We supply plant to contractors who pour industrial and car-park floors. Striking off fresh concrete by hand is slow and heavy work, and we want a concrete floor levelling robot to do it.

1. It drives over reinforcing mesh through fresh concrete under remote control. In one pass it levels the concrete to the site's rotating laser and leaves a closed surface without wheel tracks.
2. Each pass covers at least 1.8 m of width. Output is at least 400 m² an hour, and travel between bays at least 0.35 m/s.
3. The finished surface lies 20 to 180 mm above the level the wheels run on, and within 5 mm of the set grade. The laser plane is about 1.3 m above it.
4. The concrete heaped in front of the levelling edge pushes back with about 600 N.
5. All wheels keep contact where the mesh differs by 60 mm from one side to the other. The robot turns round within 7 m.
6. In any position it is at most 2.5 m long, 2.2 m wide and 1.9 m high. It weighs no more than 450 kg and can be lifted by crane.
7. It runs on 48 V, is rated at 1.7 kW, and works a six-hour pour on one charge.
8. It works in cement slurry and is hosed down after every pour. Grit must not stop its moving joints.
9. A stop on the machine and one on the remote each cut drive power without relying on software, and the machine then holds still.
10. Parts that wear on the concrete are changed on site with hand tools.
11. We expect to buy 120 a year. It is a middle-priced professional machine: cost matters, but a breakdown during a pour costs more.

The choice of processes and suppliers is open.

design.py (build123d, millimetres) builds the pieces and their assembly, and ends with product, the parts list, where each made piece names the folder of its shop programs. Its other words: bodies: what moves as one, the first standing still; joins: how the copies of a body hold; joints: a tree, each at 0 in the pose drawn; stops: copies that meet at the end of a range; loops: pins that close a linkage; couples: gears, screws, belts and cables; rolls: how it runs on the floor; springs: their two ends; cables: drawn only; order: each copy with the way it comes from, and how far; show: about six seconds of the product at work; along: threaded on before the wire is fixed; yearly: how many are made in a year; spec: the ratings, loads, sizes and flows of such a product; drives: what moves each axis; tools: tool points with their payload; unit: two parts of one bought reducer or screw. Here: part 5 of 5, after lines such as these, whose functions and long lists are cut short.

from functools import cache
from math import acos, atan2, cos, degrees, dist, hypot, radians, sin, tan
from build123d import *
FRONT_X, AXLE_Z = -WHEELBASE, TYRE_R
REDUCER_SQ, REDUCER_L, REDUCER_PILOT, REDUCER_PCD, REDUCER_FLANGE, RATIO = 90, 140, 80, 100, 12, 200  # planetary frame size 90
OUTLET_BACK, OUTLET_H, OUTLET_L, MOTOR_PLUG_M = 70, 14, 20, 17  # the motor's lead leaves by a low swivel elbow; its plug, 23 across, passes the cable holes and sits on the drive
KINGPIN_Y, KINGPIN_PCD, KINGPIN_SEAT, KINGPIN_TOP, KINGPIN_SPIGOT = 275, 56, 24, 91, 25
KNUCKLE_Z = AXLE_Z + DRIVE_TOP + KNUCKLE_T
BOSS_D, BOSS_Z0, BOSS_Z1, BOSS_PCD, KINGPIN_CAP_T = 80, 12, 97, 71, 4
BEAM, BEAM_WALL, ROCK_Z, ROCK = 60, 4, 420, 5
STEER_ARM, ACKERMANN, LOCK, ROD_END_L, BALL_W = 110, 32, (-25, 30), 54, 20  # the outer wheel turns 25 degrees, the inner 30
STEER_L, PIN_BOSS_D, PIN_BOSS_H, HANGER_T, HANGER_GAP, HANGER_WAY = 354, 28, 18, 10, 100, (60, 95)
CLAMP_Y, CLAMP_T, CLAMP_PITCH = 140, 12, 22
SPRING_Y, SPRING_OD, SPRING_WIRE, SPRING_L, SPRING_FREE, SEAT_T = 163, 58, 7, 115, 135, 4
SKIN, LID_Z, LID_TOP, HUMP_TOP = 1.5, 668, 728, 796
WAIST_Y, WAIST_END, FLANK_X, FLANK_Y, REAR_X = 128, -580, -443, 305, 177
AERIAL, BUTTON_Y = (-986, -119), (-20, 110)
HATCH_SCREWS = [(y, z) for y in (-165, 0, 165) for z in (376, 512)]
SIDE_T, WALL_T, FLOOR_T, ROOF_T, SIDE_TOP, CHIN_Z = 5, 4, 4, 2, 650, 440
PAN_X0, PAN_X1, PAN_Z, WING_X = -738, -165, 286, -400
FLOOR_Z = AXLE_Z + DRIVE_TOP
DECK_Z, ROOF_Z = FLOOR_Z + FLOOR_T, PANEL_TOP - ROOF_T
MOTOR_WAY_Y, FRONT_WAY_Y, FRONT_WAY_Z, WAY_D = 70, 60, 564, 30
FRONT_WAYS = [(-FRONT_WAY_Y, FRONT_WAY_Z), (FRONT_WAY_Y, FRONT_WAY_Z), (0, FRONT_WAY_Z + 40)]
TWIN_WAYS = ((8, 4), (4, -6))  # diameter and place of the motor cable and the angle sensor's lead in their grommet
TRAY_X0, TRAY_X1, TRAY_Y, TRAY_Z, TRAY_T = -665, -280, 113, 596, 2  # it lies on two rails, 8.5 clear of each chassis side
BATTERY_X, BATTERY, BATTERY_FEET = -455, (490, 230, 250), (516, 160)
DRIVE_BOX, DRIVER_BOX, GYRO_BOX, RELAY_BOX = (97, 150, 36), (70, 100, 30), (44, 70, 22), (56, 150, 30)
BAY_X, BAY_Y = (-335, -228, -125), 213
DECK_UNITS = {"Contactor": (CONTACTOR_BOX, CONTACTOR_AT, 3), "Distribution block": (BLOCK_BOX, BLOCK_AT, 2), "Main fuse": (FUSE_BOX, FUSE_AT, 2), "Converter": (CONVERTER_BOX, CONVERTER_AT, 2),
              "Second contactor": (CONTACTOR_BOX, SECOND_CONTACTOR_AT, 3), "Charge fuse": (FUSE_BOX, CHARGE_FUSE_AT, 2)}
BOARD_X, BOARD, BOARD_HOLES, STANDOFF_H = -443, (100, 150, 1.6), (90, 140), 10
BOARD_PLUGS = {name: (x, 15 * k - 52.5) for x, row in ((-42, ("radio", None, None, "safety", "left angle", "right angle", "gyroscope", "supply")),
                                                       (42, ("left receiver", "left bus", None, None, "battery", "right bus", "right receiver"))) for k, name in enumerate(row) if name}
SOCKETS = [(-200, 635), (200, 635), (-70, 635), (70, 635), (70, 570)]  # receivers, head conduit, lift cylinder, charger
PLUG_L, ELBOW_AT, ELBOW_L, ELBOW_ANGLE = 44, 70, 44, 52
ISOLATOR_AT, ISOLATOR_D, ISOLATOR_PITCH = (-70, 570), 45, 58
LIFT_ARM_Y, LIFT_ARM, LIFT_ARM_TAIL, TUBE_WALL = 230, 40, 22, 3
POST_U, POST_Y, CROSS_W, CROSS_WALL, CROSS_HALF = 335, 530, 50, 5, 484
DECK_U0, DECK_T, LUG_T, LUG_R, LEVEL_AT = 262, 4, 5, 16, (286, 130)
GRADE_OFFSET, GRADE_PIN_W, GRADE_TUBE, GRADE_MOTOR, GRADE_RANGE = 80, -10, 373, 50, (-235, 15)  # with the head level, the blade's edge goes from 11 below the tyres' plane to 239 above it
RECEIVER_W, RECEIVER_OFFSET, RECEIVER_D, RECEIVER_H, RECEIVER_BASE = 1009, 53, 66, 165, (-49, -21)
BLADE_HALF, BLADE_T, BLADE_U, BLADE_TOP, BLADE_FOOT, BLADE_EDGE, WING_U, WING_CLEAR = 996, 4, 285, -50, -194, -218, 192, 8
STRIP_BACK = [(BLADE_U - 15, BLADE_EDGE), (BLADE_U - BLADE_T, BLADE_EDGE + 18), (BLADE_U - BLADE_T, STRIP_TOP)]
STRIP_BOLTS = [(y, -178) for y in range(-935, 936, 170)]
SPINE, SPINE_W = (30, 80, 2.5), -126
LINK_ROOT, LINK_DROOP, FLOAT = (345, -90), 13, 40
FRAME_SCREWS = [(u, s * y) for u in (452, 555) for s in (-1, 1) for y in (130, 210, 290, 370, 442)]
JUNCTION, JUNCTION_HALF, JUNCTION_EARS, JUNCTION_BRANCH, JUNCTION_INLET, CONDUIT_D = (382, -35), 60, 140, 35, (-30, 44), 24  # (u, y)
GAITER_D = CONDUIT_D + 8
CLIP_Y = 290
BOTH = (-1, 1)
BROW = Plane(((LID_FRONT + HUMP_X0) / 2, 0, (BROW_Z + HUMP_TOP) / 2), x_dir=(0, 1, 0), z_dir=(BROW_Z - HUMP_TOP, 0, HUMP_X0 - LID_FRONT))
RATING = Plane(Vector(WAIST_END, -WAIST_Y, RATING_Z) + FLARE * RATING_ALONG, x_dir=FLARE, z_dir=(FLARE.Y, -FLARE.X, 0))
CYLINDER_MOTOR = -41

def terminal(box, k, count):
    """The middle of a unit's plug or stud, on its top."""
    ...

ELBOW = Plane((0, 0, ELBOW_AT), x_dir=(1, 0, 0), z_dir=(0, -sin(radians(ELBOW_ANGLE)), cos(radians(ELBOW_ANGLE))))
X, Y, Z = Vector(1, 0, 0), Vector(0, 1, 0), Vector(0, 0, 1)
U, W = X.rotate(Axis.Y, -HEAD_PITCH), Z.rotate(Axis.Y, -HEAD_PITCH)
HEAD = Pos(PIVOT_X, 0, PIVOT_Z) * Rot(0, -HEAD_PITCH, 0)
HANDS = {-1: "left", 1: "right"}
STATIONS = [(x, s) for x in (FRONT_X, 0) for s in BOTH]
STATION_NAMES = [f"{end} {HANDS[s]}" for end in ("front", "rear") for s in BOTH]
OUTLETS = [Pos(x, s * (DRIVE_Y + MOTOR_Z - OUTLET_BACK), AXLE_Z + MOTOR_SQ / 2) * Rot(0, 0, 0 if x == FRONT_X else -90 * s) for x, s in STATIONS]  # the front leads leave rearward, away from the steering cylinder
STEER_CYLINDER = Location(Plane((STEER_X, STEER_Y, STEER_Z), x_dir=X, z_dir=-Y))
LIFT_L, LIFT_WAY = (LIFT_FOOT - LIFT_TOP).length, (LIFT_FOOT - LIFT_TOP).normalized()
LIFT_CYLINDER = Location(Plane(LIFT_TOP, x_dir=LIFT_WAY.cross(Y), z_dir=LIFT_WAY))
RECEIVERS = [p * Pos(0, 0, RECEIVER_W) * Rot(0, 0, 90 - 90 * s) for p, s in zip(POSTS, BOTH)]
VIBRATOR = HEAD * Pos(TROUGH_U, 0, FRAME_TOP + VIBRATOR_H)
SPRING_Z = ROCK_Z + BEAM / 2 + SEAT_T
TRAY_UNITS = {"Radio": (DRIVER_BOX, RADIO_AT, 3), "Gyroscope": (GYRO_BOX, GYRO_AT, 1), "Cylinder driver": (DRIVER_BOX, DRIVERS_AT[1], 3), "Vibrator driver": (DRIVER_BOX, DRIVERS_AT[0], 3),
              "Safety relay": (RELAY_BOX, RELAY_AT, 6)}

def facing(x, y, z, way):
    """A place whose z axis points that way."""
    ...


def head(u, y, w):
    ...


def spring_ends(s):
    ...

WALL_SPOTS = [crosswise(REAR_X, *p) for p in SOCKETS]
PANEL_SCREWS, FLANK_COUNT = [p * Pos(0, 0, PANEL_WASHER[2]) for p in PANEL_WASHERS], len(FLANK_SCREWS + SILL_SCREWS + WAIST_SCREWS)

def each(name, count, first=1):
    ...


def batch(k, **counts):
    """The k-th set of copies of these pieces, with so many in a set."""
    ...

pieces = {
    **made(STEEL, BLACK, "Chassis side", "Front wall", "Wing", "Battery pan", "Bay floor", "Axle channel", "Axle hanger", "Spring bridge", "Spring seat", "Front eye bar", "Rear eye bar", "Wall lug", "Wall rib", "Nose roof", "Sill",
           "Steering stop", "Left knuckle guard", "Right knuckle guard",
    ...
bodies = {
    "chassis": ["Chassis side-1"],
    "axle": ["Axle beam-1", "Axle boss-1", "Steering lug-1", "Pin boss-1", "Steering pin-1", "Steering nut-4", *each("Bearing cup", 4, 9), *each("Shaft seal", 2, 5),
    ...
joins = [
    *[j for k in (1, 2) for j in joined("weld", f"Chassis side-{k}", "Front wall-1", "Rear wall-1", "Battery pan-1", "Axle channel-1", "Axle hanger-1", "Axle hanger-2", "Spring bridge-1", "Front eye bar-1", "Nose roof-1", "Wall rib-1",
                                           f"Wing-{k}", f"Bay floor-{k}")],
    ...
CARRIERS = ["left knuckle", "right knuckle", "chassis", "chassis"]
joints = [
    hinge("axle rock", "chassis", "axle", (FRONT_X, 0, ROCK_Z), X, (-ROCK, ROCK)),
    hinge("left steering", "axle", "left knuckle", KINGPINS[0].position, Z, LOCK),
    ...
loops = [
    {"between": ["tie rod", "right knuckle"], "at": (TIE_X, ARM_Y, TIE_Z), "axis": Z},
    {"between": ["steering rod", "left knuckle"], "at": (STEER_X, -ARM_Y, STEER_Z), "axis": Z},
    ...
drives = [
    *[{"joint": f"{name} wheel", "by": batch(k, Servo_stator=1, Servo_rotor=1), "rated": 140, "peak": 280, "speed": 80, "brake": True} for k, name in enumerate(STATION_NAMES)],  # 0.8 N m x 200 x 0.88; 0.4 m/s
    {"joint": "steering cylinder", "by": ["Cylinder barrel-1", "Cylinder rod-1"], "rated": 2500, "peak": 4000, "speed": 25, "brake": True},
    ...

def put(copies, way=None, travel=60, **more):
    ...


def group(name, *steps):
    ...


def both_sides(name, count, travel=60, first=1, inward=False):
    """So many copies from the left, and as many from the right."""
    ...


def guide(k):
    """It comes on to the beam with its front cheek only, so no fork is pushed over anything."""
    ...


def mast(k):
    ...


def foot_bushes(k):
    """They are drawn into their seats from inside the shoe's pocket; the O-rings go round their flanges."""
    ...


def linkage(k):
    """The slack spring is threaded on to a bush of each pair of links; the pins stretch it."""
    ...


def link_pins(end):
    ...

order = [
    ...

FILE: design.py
    put("@front axle", -Z, 350), put("Axle pin-1", -X, 150), put("Pivot nut-1", X, 30), put(each("Jack screw", 2), Z, 120), put(each("Roof plug", 2), Z, 20),
    put(batch(0, Cylinder_gear_case=1, Cylinder_barrel=1, Cylinder_rod=1), -X, 250), put("Steering pin-1", path=[Z * 90, -X * 90, -Z * 110]), put("Steering pin-2", Z, 85), put(each("Steering nut", 2, 3), -Z, 25),
    put(each("Twin grommet", 2) + ["Small grommet-1"], path=[X * 20, Z * 200]), put(each("Grommet", 2) + each("Drain valve", 2), Z, 400), *both_sides("Small window trim", 1, 20), *both_sides("Large window trim", 1, 20), put(each("Top trim", 2), Z, 20),
    put("Battery-1", Z, 450), put(each("Battery screw", 4), Z, 380), put(["Main fuse-1", "Converter-1"], path=[Z * 20, -X * 100, Z * 400]),
    put(each("Servo drive", 6) + [f"{name}-1" for name in DECK_UNITS if name not in ("Main fuse", "Converter")], path=[Z * 400]), put(each("Unit screw", 24), Z, 300), put(each("Motor plug", 6), Z, 20),
    *[step for k, s in enumerate(BOTH) for step in (group(f"tray rail {k + 1}", put(batch(k, Tray_rail=1)), put(each("Tray nut", 4)[k::2], -Z, 20)), put(f"@tray rail {k + 1}", Z, 150), put(batch(k, Rail_screw=2), -Y * s, 20))],
    group("control tray", put("Control tray-1"), put(each("Clinch nut", 10, 9) + each("Standoff", 4), -Z, 20), put([f"{name}-1" for name in TRAY_UNITS], Z), put(each("Unit screw", 10, 25), Z),
          put("Controller board-1", Z), put(each("Board screw", 4), Z, 20)),
    put("@control tray", Z, 150), put(each("Tray washer", 4), Z, 100), put(each("Tray screw", 4), Z, 100),
    put([*each("Socket", 2), "Head socket-1", "Lift socket-1", "Charge socket-1", "Isolator-1"], X), put([*each("Socket nut", 2), "Head socket nut-1", "Lift socket nut-1", "Charge socket nut-1"], path=[-X * 100, Z * 250]),
    put(each("Isolator screw", 2), X, 35), group("hatch", put("Hatch-1"), put("Hatch gasket-1", -X, 20)), put("@hatch", X), put(each("Hatch screw", len(HATCH_SCREWS)), X, 20),
    put(each("Arm fork", 2), X), put(each("Fork bolt", 4), X, 70), put(each("Fork nut", 4), path=[-X * 60, Z * 400]),
    group("front panel", put("Front panel-1"), put(each("Clinch nut", 2), Y, 20), put(each("Clinch nut", 2, 5), -Y, 20)), put("@front panel", -X, 70), put(each("Front screw", 4), -X, 20),
    group("left flank", put("Left flank-1"), put("Flank shelf-1", Z, 20), put(each("Clinch nut", 2, 3), Y, 20), put("Rating plate-1", RATING.z_dir, 10), put(each("Rating screw", 4), RATING.z_dir, 15)),
    group("right flank", put("Right flank-1"), put("Flank shelf-2", Z, 20), put(each("Clinch nut", 2, 7), -Y, 20)),
    put("@left flank", -Y, 350), put("@right flank", Y, 350), *both_sides("Panel washer", FLANK_COUNT, 20), *both_sides("Flank screw", FLANK_COUNT, 20),
    *[put(batch(k, Nose_side=1), path=[Y * s * 10, Z * 450]) for k, s in enumerate(BOTH)], *both_sides("Panel washer", 4, 20, 2 * FLANK_COUNT + 1), *both_sides("Nose screw", 4, 20),
    group("head frame", put("Cross beam-1"), put(each("Crush tube", 4), U), put(each("Lift arm", 2), -U), *both_sides("Arm boss", 1), put("Head deck-1", W), put(each("Deck lug", 2), W),
          put(["Pivot bush-1", "Pivot bush-3"], -Y, 25), put(["Pivot bush-2", "Pivot bush-4"], Y, 25), put("Level sensor-1", W), put(each("Unit screw", 2, 35), W, 40)),
    put("@head frame", X, 70), *both_sides("Arm pin", 1, 90), *both_sides("Pivot nut", 1, 30, 2, True),
    put(batch(1, Cylinder_gear_case=1, Cylinder_barrel=1, Cylinder_rod=1), path=[X * 40 + Z * 30, Z * 150]), put(each("Lift pin", 2), -Y, 65), put(each("Eye pin nut", 2), Y, 25),
    put(["Junction-1", *each("Conduit clip", 2)], U), put(each("Unit screw", 4, 37), U, 40),
    *guide(0), *guide(1),
    linkage(0), linkage(1),
    *[group(f"bracket {k + 1}", put(batch(k, Bracket_base=1)), put(batch(2 * k, Bracket_cheek=1), -Y, 20), put(batch(2 * k + 1, Bracket_cheek=1), Y, 20)) for k in (0, 1)],
    group("plate", put("Plate-1"), *both_sides("Plate end", 1, 20), *[step for k, s in enumerate(BOTH) for step in (put(batch(k, Vibrator_cleat=1), path=[U * -s * 30, W * 60]), put(batch(k, Cleat_screw=6), U * s, 25))],
          put("Plate frame-1", W), put(each("Frame screw", len(FRAME_SCREWS)), W, 35), put(each("Mount shim", 4), W, 30), put(batch(0, Rubber_mount=4, Mount_sleeve=4), W, 30), put("@bracket 1", W), put("@bracket 2", W),
          put(each("Rebound pad", 4), W, 100), put(each("Snubbing washer", 4), W, 100), put(batch(0, Vibrator_case=1, Vibrator_cap=2, Vibrator_rotor=1), W),
          put(each("Wedge washer", 8), W, 100), put(each("Mount screw", 4) + each("Vibrator screw", 4), W, 100)),
    group("sliding shoe", put("Sliding shoe-1"), *both_sides("Slide bush", 1, 30), *both_sides("Slide wiper", 1, 20), put("Grease nipple-3", W, 20), *foot_bushes(1), put("Foot cap-3", -U, 20)),
    group("scraper", put("Blade-1"), put("Blade spine-1", U), put("Blade rib-1", -U), *both_sides("Spine plug", 1, 20), put(["Pivot shoe-1", *each("Slide lug", 2), *each("Link hanger", 4)], U), *foot_bushes(0),
          *both_sides("Blade end", 1, 20), *both_sides("Blade end screw", 2, 25), put("Wear strip-1", -W), put(each("Strip bolt", len(STRIP_BOLTS)), -U, 30), put(each("Strip nut", len(STRIP_BOLTS)), U, 35),
          put("@sliding shoe", U, 100), put("Slide rod-1", Y, 130), *both_sides("Slide washer", 1, 20), *both_sides("Slide screw", 1, 20),
          put("@linkage 1", U, 70), put("@linkage 2", U, 70), *link_pins(1), *both_sides("Stop pin", 2, 70, inward=True), *both_sides("Stop nut", 2, 20)),
    put("@scraper", -W, 160), put(each("Foot washer", 4), -W, 30), put(each("Foot pin", 2), U, 90), put(each("Foot cap", 2), U, 20),
    put("@plate", U, 60), *link_pins(2), *mast(0), *mast(1), put([*each("Plug", 2), "Head plug-1", "Lift plug-1", "Charge cap-1"], X, 20),
    *[step for k, (_, s) in enumerate(STATIONS) for step in (group(f"wheel {k + 1}", put(batch(k, Rim=1)), put(batch(k, Tyre=1), Y * s, 240)), put(f"@wheel {k + 1}", Y * s, 140), put(batch(k, Wheel_bolt=4), Y * s, 150))],
    group("lid", put("Lid top-1"), put("Left lid side-1", -Y), put("Right lid side-1", Y), put("Lid seal-1", -Z, 70), put(["Stop button-1", "Reset button-1"], BROW.z_dir), put(each("Button nut", 2), -BROW.z_dir, 50),
          put(["Aerial-1", "Aerial base-1"], Z, 25), put("Aerial nut-1", -Z, 25)),
    put("@lid", Z, 150), put(each("Eye bolt", 4), Z, 25),
]


def at(point, way=None, on="chassis"):
    return [on, Vector(point), way]


def cable(d, finish, *stops):
    """A stop is at(...), or a bare point on the chassis; without a direction the cable runs through it smoothly."""
    stops = [stop if isinstance(stop, list) else at(stop) for stop in stops]
    smooth = lambda k: (stops[k][1] - stops[k - 1][1]).normalized() + (stops[k + 1][1] - stops[k][1]).normalized()
    return {"d": d, "finish": finish, "through": [[on, point, Vector(smooth(k) if way is None else way).normalized()] for k, (on, point, way) in enumerate(stops)]}


def unit_plug(name, k, dx=0, dy=0):
    box, (x, y), count = {**DECK_UNITS, **TRAY_UNITS}[name]
    return Vector(terminal(box, k, count)) + Vector(x + dx, y + dy, DECK_Z if name in DECK_UNITS else TRAY_Z)


def drive_plug(s, k, plug, dx=0):
    """Plug 0 takes the supply, 1 the bus and 2 the motor."""
    _, y, z = terminal(DRIVE_BOX, plug, 3)
    return Vector(BAY_X[k] + dx, s * (BAY_Y + y), DECK_Z + z + PLUG_L * (plug == 2))


def motor_lead(k):
    """Where the k-th wheel motor's lead enters its outlet."""
    return at((OUTLETS[k] * Pos(OUTLET_L, 0, OUTLET_H / 2)).position, -Plane(OUTLETS[k]).x_dir, CARRIERS[k])


def board_plug(name):
    return Vector(*BOARD_PLUGS[name]) + Vector(BOARD_X, 0, TRAY_Z - TRAY_T + STANDOFF_H + BOARD[2])


def battery_stud(y, dz=0):
    return Vector(BATTERY_X + BATTERY[0] / 2 + 14, y, PAN_Z + FLOOR_T + BATTERY[2] - 40 + dz)

def socket(k, dy=0, dz=0, x=-16):
    return Vector(REAR_X + x, SOCKETS[k][0] + dy, SOCKETS[k][1] + dz)


def tied(place):
    return at(place.position, Plane(place).z_dir, "head frame")


def cable_tie(place, d):
    """A black tie round a conduit of that diameter."""
    spots = [place * Rot(0, 0, angle) * Pos(d / 2 + 1, 0, 0) for angle in range(0, 361, 90)]
    return cable(3, "black plastic", *[at(p.position, Plane(p).y_dir, "head frame") for p in spots])


def jumper(d, finish, a, b):
    """An arch from one upright plug to another."""
    return cable(d, finish, at(a, Z), at(Vector((a.X + b.X) / 2, (a.Y + b.Y) / 2, max(a.Z, b.Z) + min((b - a).length / 2, 55)), (b.X - a.X, b.Y - a.Y, 0)), at(b, -Z))


def service_loop(x, y, z, r):
    """One turn of slack in a lead that runs forward under the lid; a negative radius turns to the left."""
    return [at((x, y, z), -X), at((x - abs(r), y + r, z + 4), Y * r), at((x, y + 2 * r, z + 8), X), at((x + abs(r), y + r, z + 12), -Y * r), at((x, y, z + 16), -X)]


def side_cables(k, s):
    hand, driver, knuckle, mast = HANDS[s], ("Vibrator driver", "Cylinder driver")[k], f"{HANDS[s]} knuckle", f"{HANDS[s]} post"
    frame = lambda u, y, w, way=None: at(head(u, y, w), way, "head frame")
    receiver = (RECEIVERS[k] * Pos(RECEIVER_OFFSET, 0, RECEIVER_BASE[0] - 46)).position
    motor_way, lead_way = (s * (FRONT_WAY_Y + x) for _, x in TWIN_WAYS)
    clamped = lambda side: at((FRONT_X + (BEAM + CLAMP_T) / 2, s * CLAMP_Y, ROCK_Z + side * CLAMP_PITCH / 2), Y * s, "axle")
    tether = lambda x, z, way: at((RECEIVERS[k] * Pos(RECEIVER_OFFSET + x, 16, RECEIVER_BASE[0] + z)).position, way, mast)
    coil_top, coil_foot = at((receiver.X - 24, s * 505, 1220), (-0.12, -0.16 * s, -1), mast), at((300, s * 330, 615), (-0.45, -0.4 * s, -0.8))
    return [
        cable(9, RED, at(unit_plug("Distribution block", 1, 10 * s), Z), *([(-100, 100, 460)] if s > 0 else [(-115, 55, 500), (-85, -20, 535), (-90, -120, 500)]), (-105, s * 150, 460), at(drive_plug(s, 2, 0, 16), -Z)),
        *[jumper(d, finish, drive_plug(s, j, plug, -16), drive_plug(s, j - 1, plug, 16)) for d, finish, plug in ((9, RED, 0), (5, BUS, 1)) for j in (1, 2)],
        jumper(5, BUS, board_plug(f"{hand} bus"), unit_plug(driver, 1, -12)),
        cable(5, BUS, at(unit_plug(driver, 1, 12), Z), (-270, s * 70, 668), (-225, s * 95, 620), (-205, s * 160, 560), (-130, s * 205, 500), at(drive_plug(s, 2, 1, 16), -Z)),
        cable(8, LEAD, at(drive_plug(s, 2, 2), Z), (-85, s * 225, 505), (-25, s * 124, 475), at((0, s * MOTOR_WAY_Y, DECK_Z + 15), -Z), at((0, s * MOTOR_WAY_Y, FLOOR_Z - 8), -Z), motor_lead(k + 2)),
        cable(8, LEAD, at(drive_plug(s, 0, 2), Z), (-310, s * 240, 530), (-250, s * 170, 572), (-255, s * 95, 570), at((-330, motor_way, FRONT_WAY_Z), -X), at((PAN_X0, motor_way, FRONT_WAY_Z), -X), (-800, s * 68, 520),
              at((-828, s * 85, 440), None, "axle"), clamped(-1), at((-859, s * 181, 386), None, "axle"), at((-843, s * 144, 329), None, knuckle), motor_lead(k)),
        cable(7, LEAD, at(drive_plug(s, 1, 2), Z), (-195, s * 235, 535), (-60, s * 135, 580), (50, -70 + 45 * (s > 0), 622), at(socket(2, 9 * s, -7), X)),
        cable(4, LEAD, at(board_plug(f"{hand} angle"), Z), (-540, s * 30, 668), at((-640, s * 43, 662), -X), at((-690, s * 50, 610), -Z), at((PAN_X0, lead_way, FRONT_WAY_Z), -X), (-808, s * 55, 515),
              at((-826, s * 98, 446), None, "axle"), clamped(1), at((-848, s * (KINGPIN_Y - 40), 470), Y * s, "axle"), at((FRONT_X + 16, s * KINGPIN_Y, KNUCKLE_Z + BOSS_Z1 + 12), -X, "axle")),
        cable(5, LEAD, at(board_plug(f"{hand} receiver"), Z), (-360, s * 55, 690), (-200, s * 130, 690), (-20, s * 195, 650), at(socket(k), X)),
        cable(6, LEAD, at(receiver, -W, mast), coil_top),
        cable(2, TETHER, tether(-10, 0, -W), tether(0, -115, U * s), tether(10, 0, W)),  # the tethers of the sockets' dust caps
        cable(2, TETHER, at(socket(k, 6 * s, -9, 3), -Z), at(socket(k, 35 * s, -65, 5), -Y * s), at(socket(k, -6 * s, -9, 3), Z)),
        cable(18, LEAD, coil_top, at((392 + 35 * s, s * 420, 890), None, mast), coil_foot),  # the coiled length of the receiver's lead, drawn as its envelope
        cable(6, LEAD, coil_foot, (262, s * 285, 585), (255, s * 228, 595), at(socket(k, x=PLUG_L), -X)),
        cable(CONDUIT_D, CONDUIT, frame(JUNCTION[0], JUNCTION[1] + s * JUNCTION_HALF, 0, Y * s), frame(JUNCTION[0], s * (CLIP_Y + 10), 0, Y * s), tied(CONDUIT_TIES[k + 1]), frame(408, s * 482, -62, Y * s - W), frame(378, s * 585, -102, Y * s - U * 0.45),
              frame(POST_U, s * (POST_Y + GRADE_OFFSET + GRADE_MOTOR + 4), GRADE_PIN_W + 6, W)),
    ]


RED, LEAD, BUS, CONDUIT = "#b01818 rubber", "black rubber", "#6a3a9a rubber", "#f8741e plastic"  # the conduit is corrugated and drawn smooth
GAITER, TETHER = "#8a909c plastic", "#3a3d42 plastic"
HEAD_GLAND = WALL_SPOTS[2] * ELBOW.location * Pos(0, 0, ELBOW_L)
GAITER_ENDS = [at(head(124, -72, 66), U * 0.62 - W * 0.78, "head frame"), at(head(218, -72, 27), U + W * 0.14, "head frame")]
GAITER_TIE, CONDUIT_TIES = HEAD * facing(166, -72, 34, X - Z * 0.42), [HEAD * facing(275, -71, 39, X + Z * 0.14), *[HEAD * facing(402, s * 400, -8, (0.15, s, -0.3)) for s in BOTH]]
# Supply. Battery 48 V, 80 A: main fuse, isolator, two contactors in series, distribution block; 16 mm2 red and black.
#   48 V, 30 A to each side's three servo drives (front wheel, grade, rear wheel), and 15 A to the cylinder and vibrator drivers; plus and minus in one sheath.
#   24 V, 6 A from the converter, fed ahead of the contactors: controller board, and through it radio, gyroscope, sensors, receivers and the safety relay, which feeds the contactors' coils.
#   Charging, 20 A: capped socket, 30 A fuse, the pack's own charging port, which its BMS keeps dead until it finds the charger's pilot. The pack is charged in place.
# Each wheel and grade motor has one screened hybrid cable from its servo drive with phases, brake and encoder; the grade encoders are absolute and need no homing run.
#   A wheel motor's cable is its own flying lead: the plug is passed through the chassis, the split grommet is closed round the lead, and the plug is screwed on to the drive.
#   The cylinder driver feeds the steering and lift cylinders, each cable with motor, potentiometer and end switches. The board runs only one of them at a time: the lift waits.
#   Grade, vibrator and level sensor cables share the orange conduit and run unbroken through the tee on the cross beam. They take 33 of the head plug's 37 poles:
#   2 x 11 for phases, brake, encoder and end switches, 3 for the vibrator, 4 for the level sensor, and 4 screens.
# CAN, 250 kbit/s, has 120 ohms at each end of its trunk: on the board, and in the level sensor beyond the left drives. The right drives, radio, gyroscope, battery and receivers
#   hang on stubs of 4 m at most. The angle sensors are analogue.
# Stop circuit: each of the safety relay's two inputs runs, with test pulses of its own, through one contact of the stop button and one of the radio's relays; each of its two outputs feeds one contactor's coil.
#   Either channel, or a short between them, drops both contactors, and the brakes close. The relay stays off until the reset button, in series with both mirror contacts, is pressed and let go.
#   The board only reads the relay's state: no software can close a contactor.
cables = [
    cable(9, RED, at(battery_stud(-50), X), (-40, -48, 500), (80, -50, 470), at(unit_plug("Main fuse", 1), -Z)),
    cable(9, RED, at(unit_plug("Main fuse", 0), Z), (95, -85, 480), (85, -82, 540), at((REAR_X - 45, ISOLATOR_AT[0] - 10, ISOLATOR_AT[1]), X)),
    cable(9, RED, at((REAR_X - 45, ISOLATOR_AT[0] + 10, ISOLATOR_AT[1]), -X), (55, -42, 535), at(unit_plug("Second contactor", 0, -8), -Z)),
    jumper(9, RED, unit_plug("Second contactor", 2, -8), unit_plug("Contactor", 0, -8)),
    jumper(9, RED, unit_plug("Contactor", 2, 10), unit_plug("Distribution block", 0, -10, 6)),
    cable(9, LEAD, at(battery_stud(50), X), (-130, 40, 475), at(unit_plug("Distribution block", 0, 4), -Z)),
    jumper(4, RED, unit_plug("Second contactor", 0, 10), unit_plug("Converter", 0, 0, -8)),
    jumper(4, LEAD, unit_plug("Distribution block", 0, 14, 10), unit_plug("Converter", 0, 0, 8)),
    cable(6, RED, at(unit_plug("Converter", 1), Z), (85, 85, 530), (-100, 100, 680), (-400, 75, 700), (-475, 55, 665), at(board_plug("supply"), -Z)),
    cable(4, LEAD, at(unit_plug("Safety relay", 2, 8), Z), (-570, -14, 700), (-350, -20, 695), (-220, -28, 655), (-135, -60, 540), at(unit_plug("Contactor", 1), -Z)),
    cable(4, LEAD, at(unit_plug("Safety relay", 3, 8), Z), (-570, 6, 702), (-350, -8, 700), (-160, -10, 660), (25, 0, 540), at(unit_plug("Second contactor", 1, 8), -Z)),
    jumper(4, LEAD, unit_plug("Radio", 1, -12), unit_plug("Safety relay", 1)),
    jumper(4, LEAD, board_plug("safety"), unit_plug("Safety relay", 4, 8)),
    cable(5, BUS, at(board_plug("battery"), Z), (-350, 7, 675), (-230, 5, 640), (-165, 0, 540), at(battery_stud(0, 6), -X)),
    cable(9, RED, at(socket(4), -X), (0, 48, 540), at(unit_plug("Charge fuse", 1), -Z)),
    cable(9, RED, at(unit_plug("Charge fuse", 0), Z), (-85, -10, 480), at(battery_stud(0, -4), -X)),
    cable(7, RED, at(unit_plug("Distribution block", 1, 0, 13), Z), (-140, 85, 530), (-210, 55, 650), (-280, 32, 672), at(unit_plug("Cylinder driver", 0, 12), -Z)),
    jumper(7, RED, unit_plug("Cylinder driver", 0, -12), unit_plug("Vibrator driver", 2, -12)),
    cable(6, LEAD, at(unit_plug("Cylinder driver", 2, 12), Z), (-260, 88, 680), (-50, 78, 660), at(socket(3), X)),
    cable(6, LEAD, at(socket(3, x=PLUG_L), X), (262, 65, 600), (240, 35, 550), (210, 5, 565), at((LIFT_CYLINDER * Pos(CYLINDER_MOTOR - 22, 0, 62)).position, LIFT_WAY.cross(Y), "lift cylinder")),
    cable(6, LEAD, at(unit_plug("Cylinder driver", 2, -12), Z), (-390, 92, 675), (-620, 85, 675), (-685, 40, 635), at((PAN_X0, *FRONT_WAYS[2]), -X), at((FRONT_X + HANGER_GAP / 2 + 15, 0, ROCK_Z + 100), -X),
          at((FRONT_X - HANGER_GAP / 2 - 15, 0, ROCK_Z + 95), -X), (-1035, 22, 495), at((STEER_CYLINDER * Pos(-30, 23, 62)).position, -Z, "steering cylinder")),
    cable(6, LEAD, at(unit_plug("Vibrator driver", 0), Z), (-270, -88, 680), (-50, -80, 665), at(socket(2, -7, 8), X)),
    cable(4, BUS, at(drive_plug(-1, 0, 1, -16), Z), (-310, -205, 540), (-90, -130, 595), (60, -80, 640), at(socket(2, 7, 8), X)),
    jumper(5, BUS, board_plug("radio"), unit_plug("Radio", 2)),
    jumper(5, BUS, board_plug("gyroscope"), unit_plug("Gyroscope", 0)),
    cable(3, LEAD, at(unit_plug("Radio", 0), Z), (-600, -80, 690), *service_loop(-690, -85, 695, -45), (-900, -95, 715), at((*AERIAL, HUMP_TOP - 14), Z)),
    *[cable(5, LEAD, at(unit_plug("Safety relay", plug, -8), Z), (-700, r, 695), *service_loop(-810, y / 5, 700, r), (-960, y / 2, 705), at((BROW.location * Pos(y, 0, -45)).position, BROW.z_dir))
      for plug, y, r in zip((0, 5), BUTTON_Y, (-45, 45))],
    *[c for k, s in enumerate(BOTH) for c in side_cables(k, s)],
    cable(CONDUIT_D, CONDUIT, at(HEAD_GLAND.position, Plane(HEAD_GLAND).z_dir), GAITER_ENDS[0]),
    cable(GAITER_D, GAITER, GAITER_ENDS[0], tied(GAITER_TIE), GAITER_ENDS[1]),  # a cloth gaiter keeps the conduit's bend from chafing
    cable_tie(GAITER_TIE, GAITER_D), *[cable_tie(place, CONDUIT_D) for place in CONDUIT_TIES],
    cable(CONDUIT_D, CONDUIT, GAITER_ENDS[1], tied(CONDUIT_TIES[0]),
          at(head(JUNCTION[0] + JUNCTION_INLET[0], JUNCTION[1] - JUNCTION_BRANCH, JUNCTION_INLET[1]), U, "head frame")),
    cable(4, LEAD, at(head(*LEVEL_AT, LIFT_ARM / 2 + DECK_T + terminal(GYRO_BOX, 0, 1)[2]), W, "head frame"), at(head(335, 95, 85), None, "head frame"), at(head(385, 30, 62), None, "head frame"),
          at(head(JUNCTION[0], JUNCTION[1] + JUNCTION_BRANCH, 26), -W, "head frame")),
    cable(11, GAITER, at(head(JUNCTION[0], JUNCTION[1] + JUNCTION_BRANCH, -26), -W, "head frame"), at(head(410, 120, -110), U * 0.3 + Y, "plate"), at(head(460, 175, -105), U, "plate"), at(head(508, 120, -100), -Y, "plate"),
          at((VIBRATOR * Pos(0, 22, 44)).position, -Y, "plate")),
]

product = {
    "name": "Concrete floor levelling robot",
    "yearly": 120,
    "pieces": pieces,
    "bodies": bodies,
    "joins": joins,
    "joints": joints,
    "loops": loops,
    "drives": drives,
    "couples": [{"follows": f"{name} rotor", "drive": f"{name} wheel", "ratio": RATIO, "between": batch(k, Reducer_input=1, Reducer_output=1), "unit": True} for k, name in enumerate(STATION_NAMES)],
    "stops": [{"joint": "axle rock", "at": s * ROCK, "between": ["Axle beam-1", f"Chassis side-{k + 1}"]} for k, s in enumerate(BOTH)]
    + [{"joint": "left steering", "at": angle, "between": [f"Knuckle top-{k + 1}", f"Steering stop-{k + 1}"]} for k, angle in enumerate(LOCK)]
    + [{"joint": "plate float", "at": 0, "between": ["Link-3", "Stop pin-1"]}, {"joint": "plate float", "at": FLOAT, "between": ["Link-1", "Stop pin-2"]}],
    "springs": [{"copy": f"Axle spring-{k + 1}", "from": ["axle", (FRONT_X, s * SPRING_Y, SPRING_Z)], "to": ["chassis", (FRONT_X, s * SPRING_Y, SPRING_Z + SPRING_L)]} for k, s in enumerate(BOTH)]
    + [{"copy": f"Plate spring-{k + 1}", "from": [f"link {2 * k + 1}", spring_ends(s)[0]], "to": [f"link {2 * k + 2}", spring_ends(s)[1]]} for k, s in enumerate(BOTH)],
    "rolls": {"along": -X, "wheels": [[f"{name} wheel", f"Tyre-{k + 1}"] for k, name in enumerate(STATION_NAMES)]},
    "tools": [{"on": "Wear strip-1", "at": head(STRIP_BACK[0][0], 0, BLADE_EDGE), "payload_kg": 0}],  # it carries nothing; the scraper's load stands under spec
    "cables": cables,
    "order": order,
    "show": [
        {"move": {"lift cylinder": 18, "left grade": -150, "right grade": -150}, "seconds": 1.4},
        {"move": {"lift cylinder": 18, "plate float": 28, "left grade": -195, "right grade": -195}, "seconds": 0.4},
        {"move": {"lift cylinder": 18, "plate float": 28, "roll": 700, "vibrator": 3600, "left grade": -185, "right grade": -202}, "seconds": 2, "steady": True},
        {"move": {"lift cylinder": -40, "plate float": 0, "left grade": 0, "right grade": 0}, "seconds": 1.2},
        {"move": {"lift cylinder": -40, "plate float": 0, "steering cylinder": 38, "roll": 900}, "seconds": 0.8},
        {"move": {"lift cylinder": -40, "plate float": 0, "steering cylinder": 0}, "seconds": 0.3},  # the lift waits for the steering
        {"move": {"lift cylinder": 0, "plate float": 0, "steering cylinder": 0}, "seconds": 0.3},
    ],
    "spec": {"grams": 370000, "size": [None, 2010, None], "volts": 48, "watts": 1700, "run_hours": 6,
             "loads": [{"on": "Blade-1", "newtons": 600, "way": X, "at": head(BLADE_U, 0, SPINE_W)}]},  # concrete heaped against the scraper, estimated
}
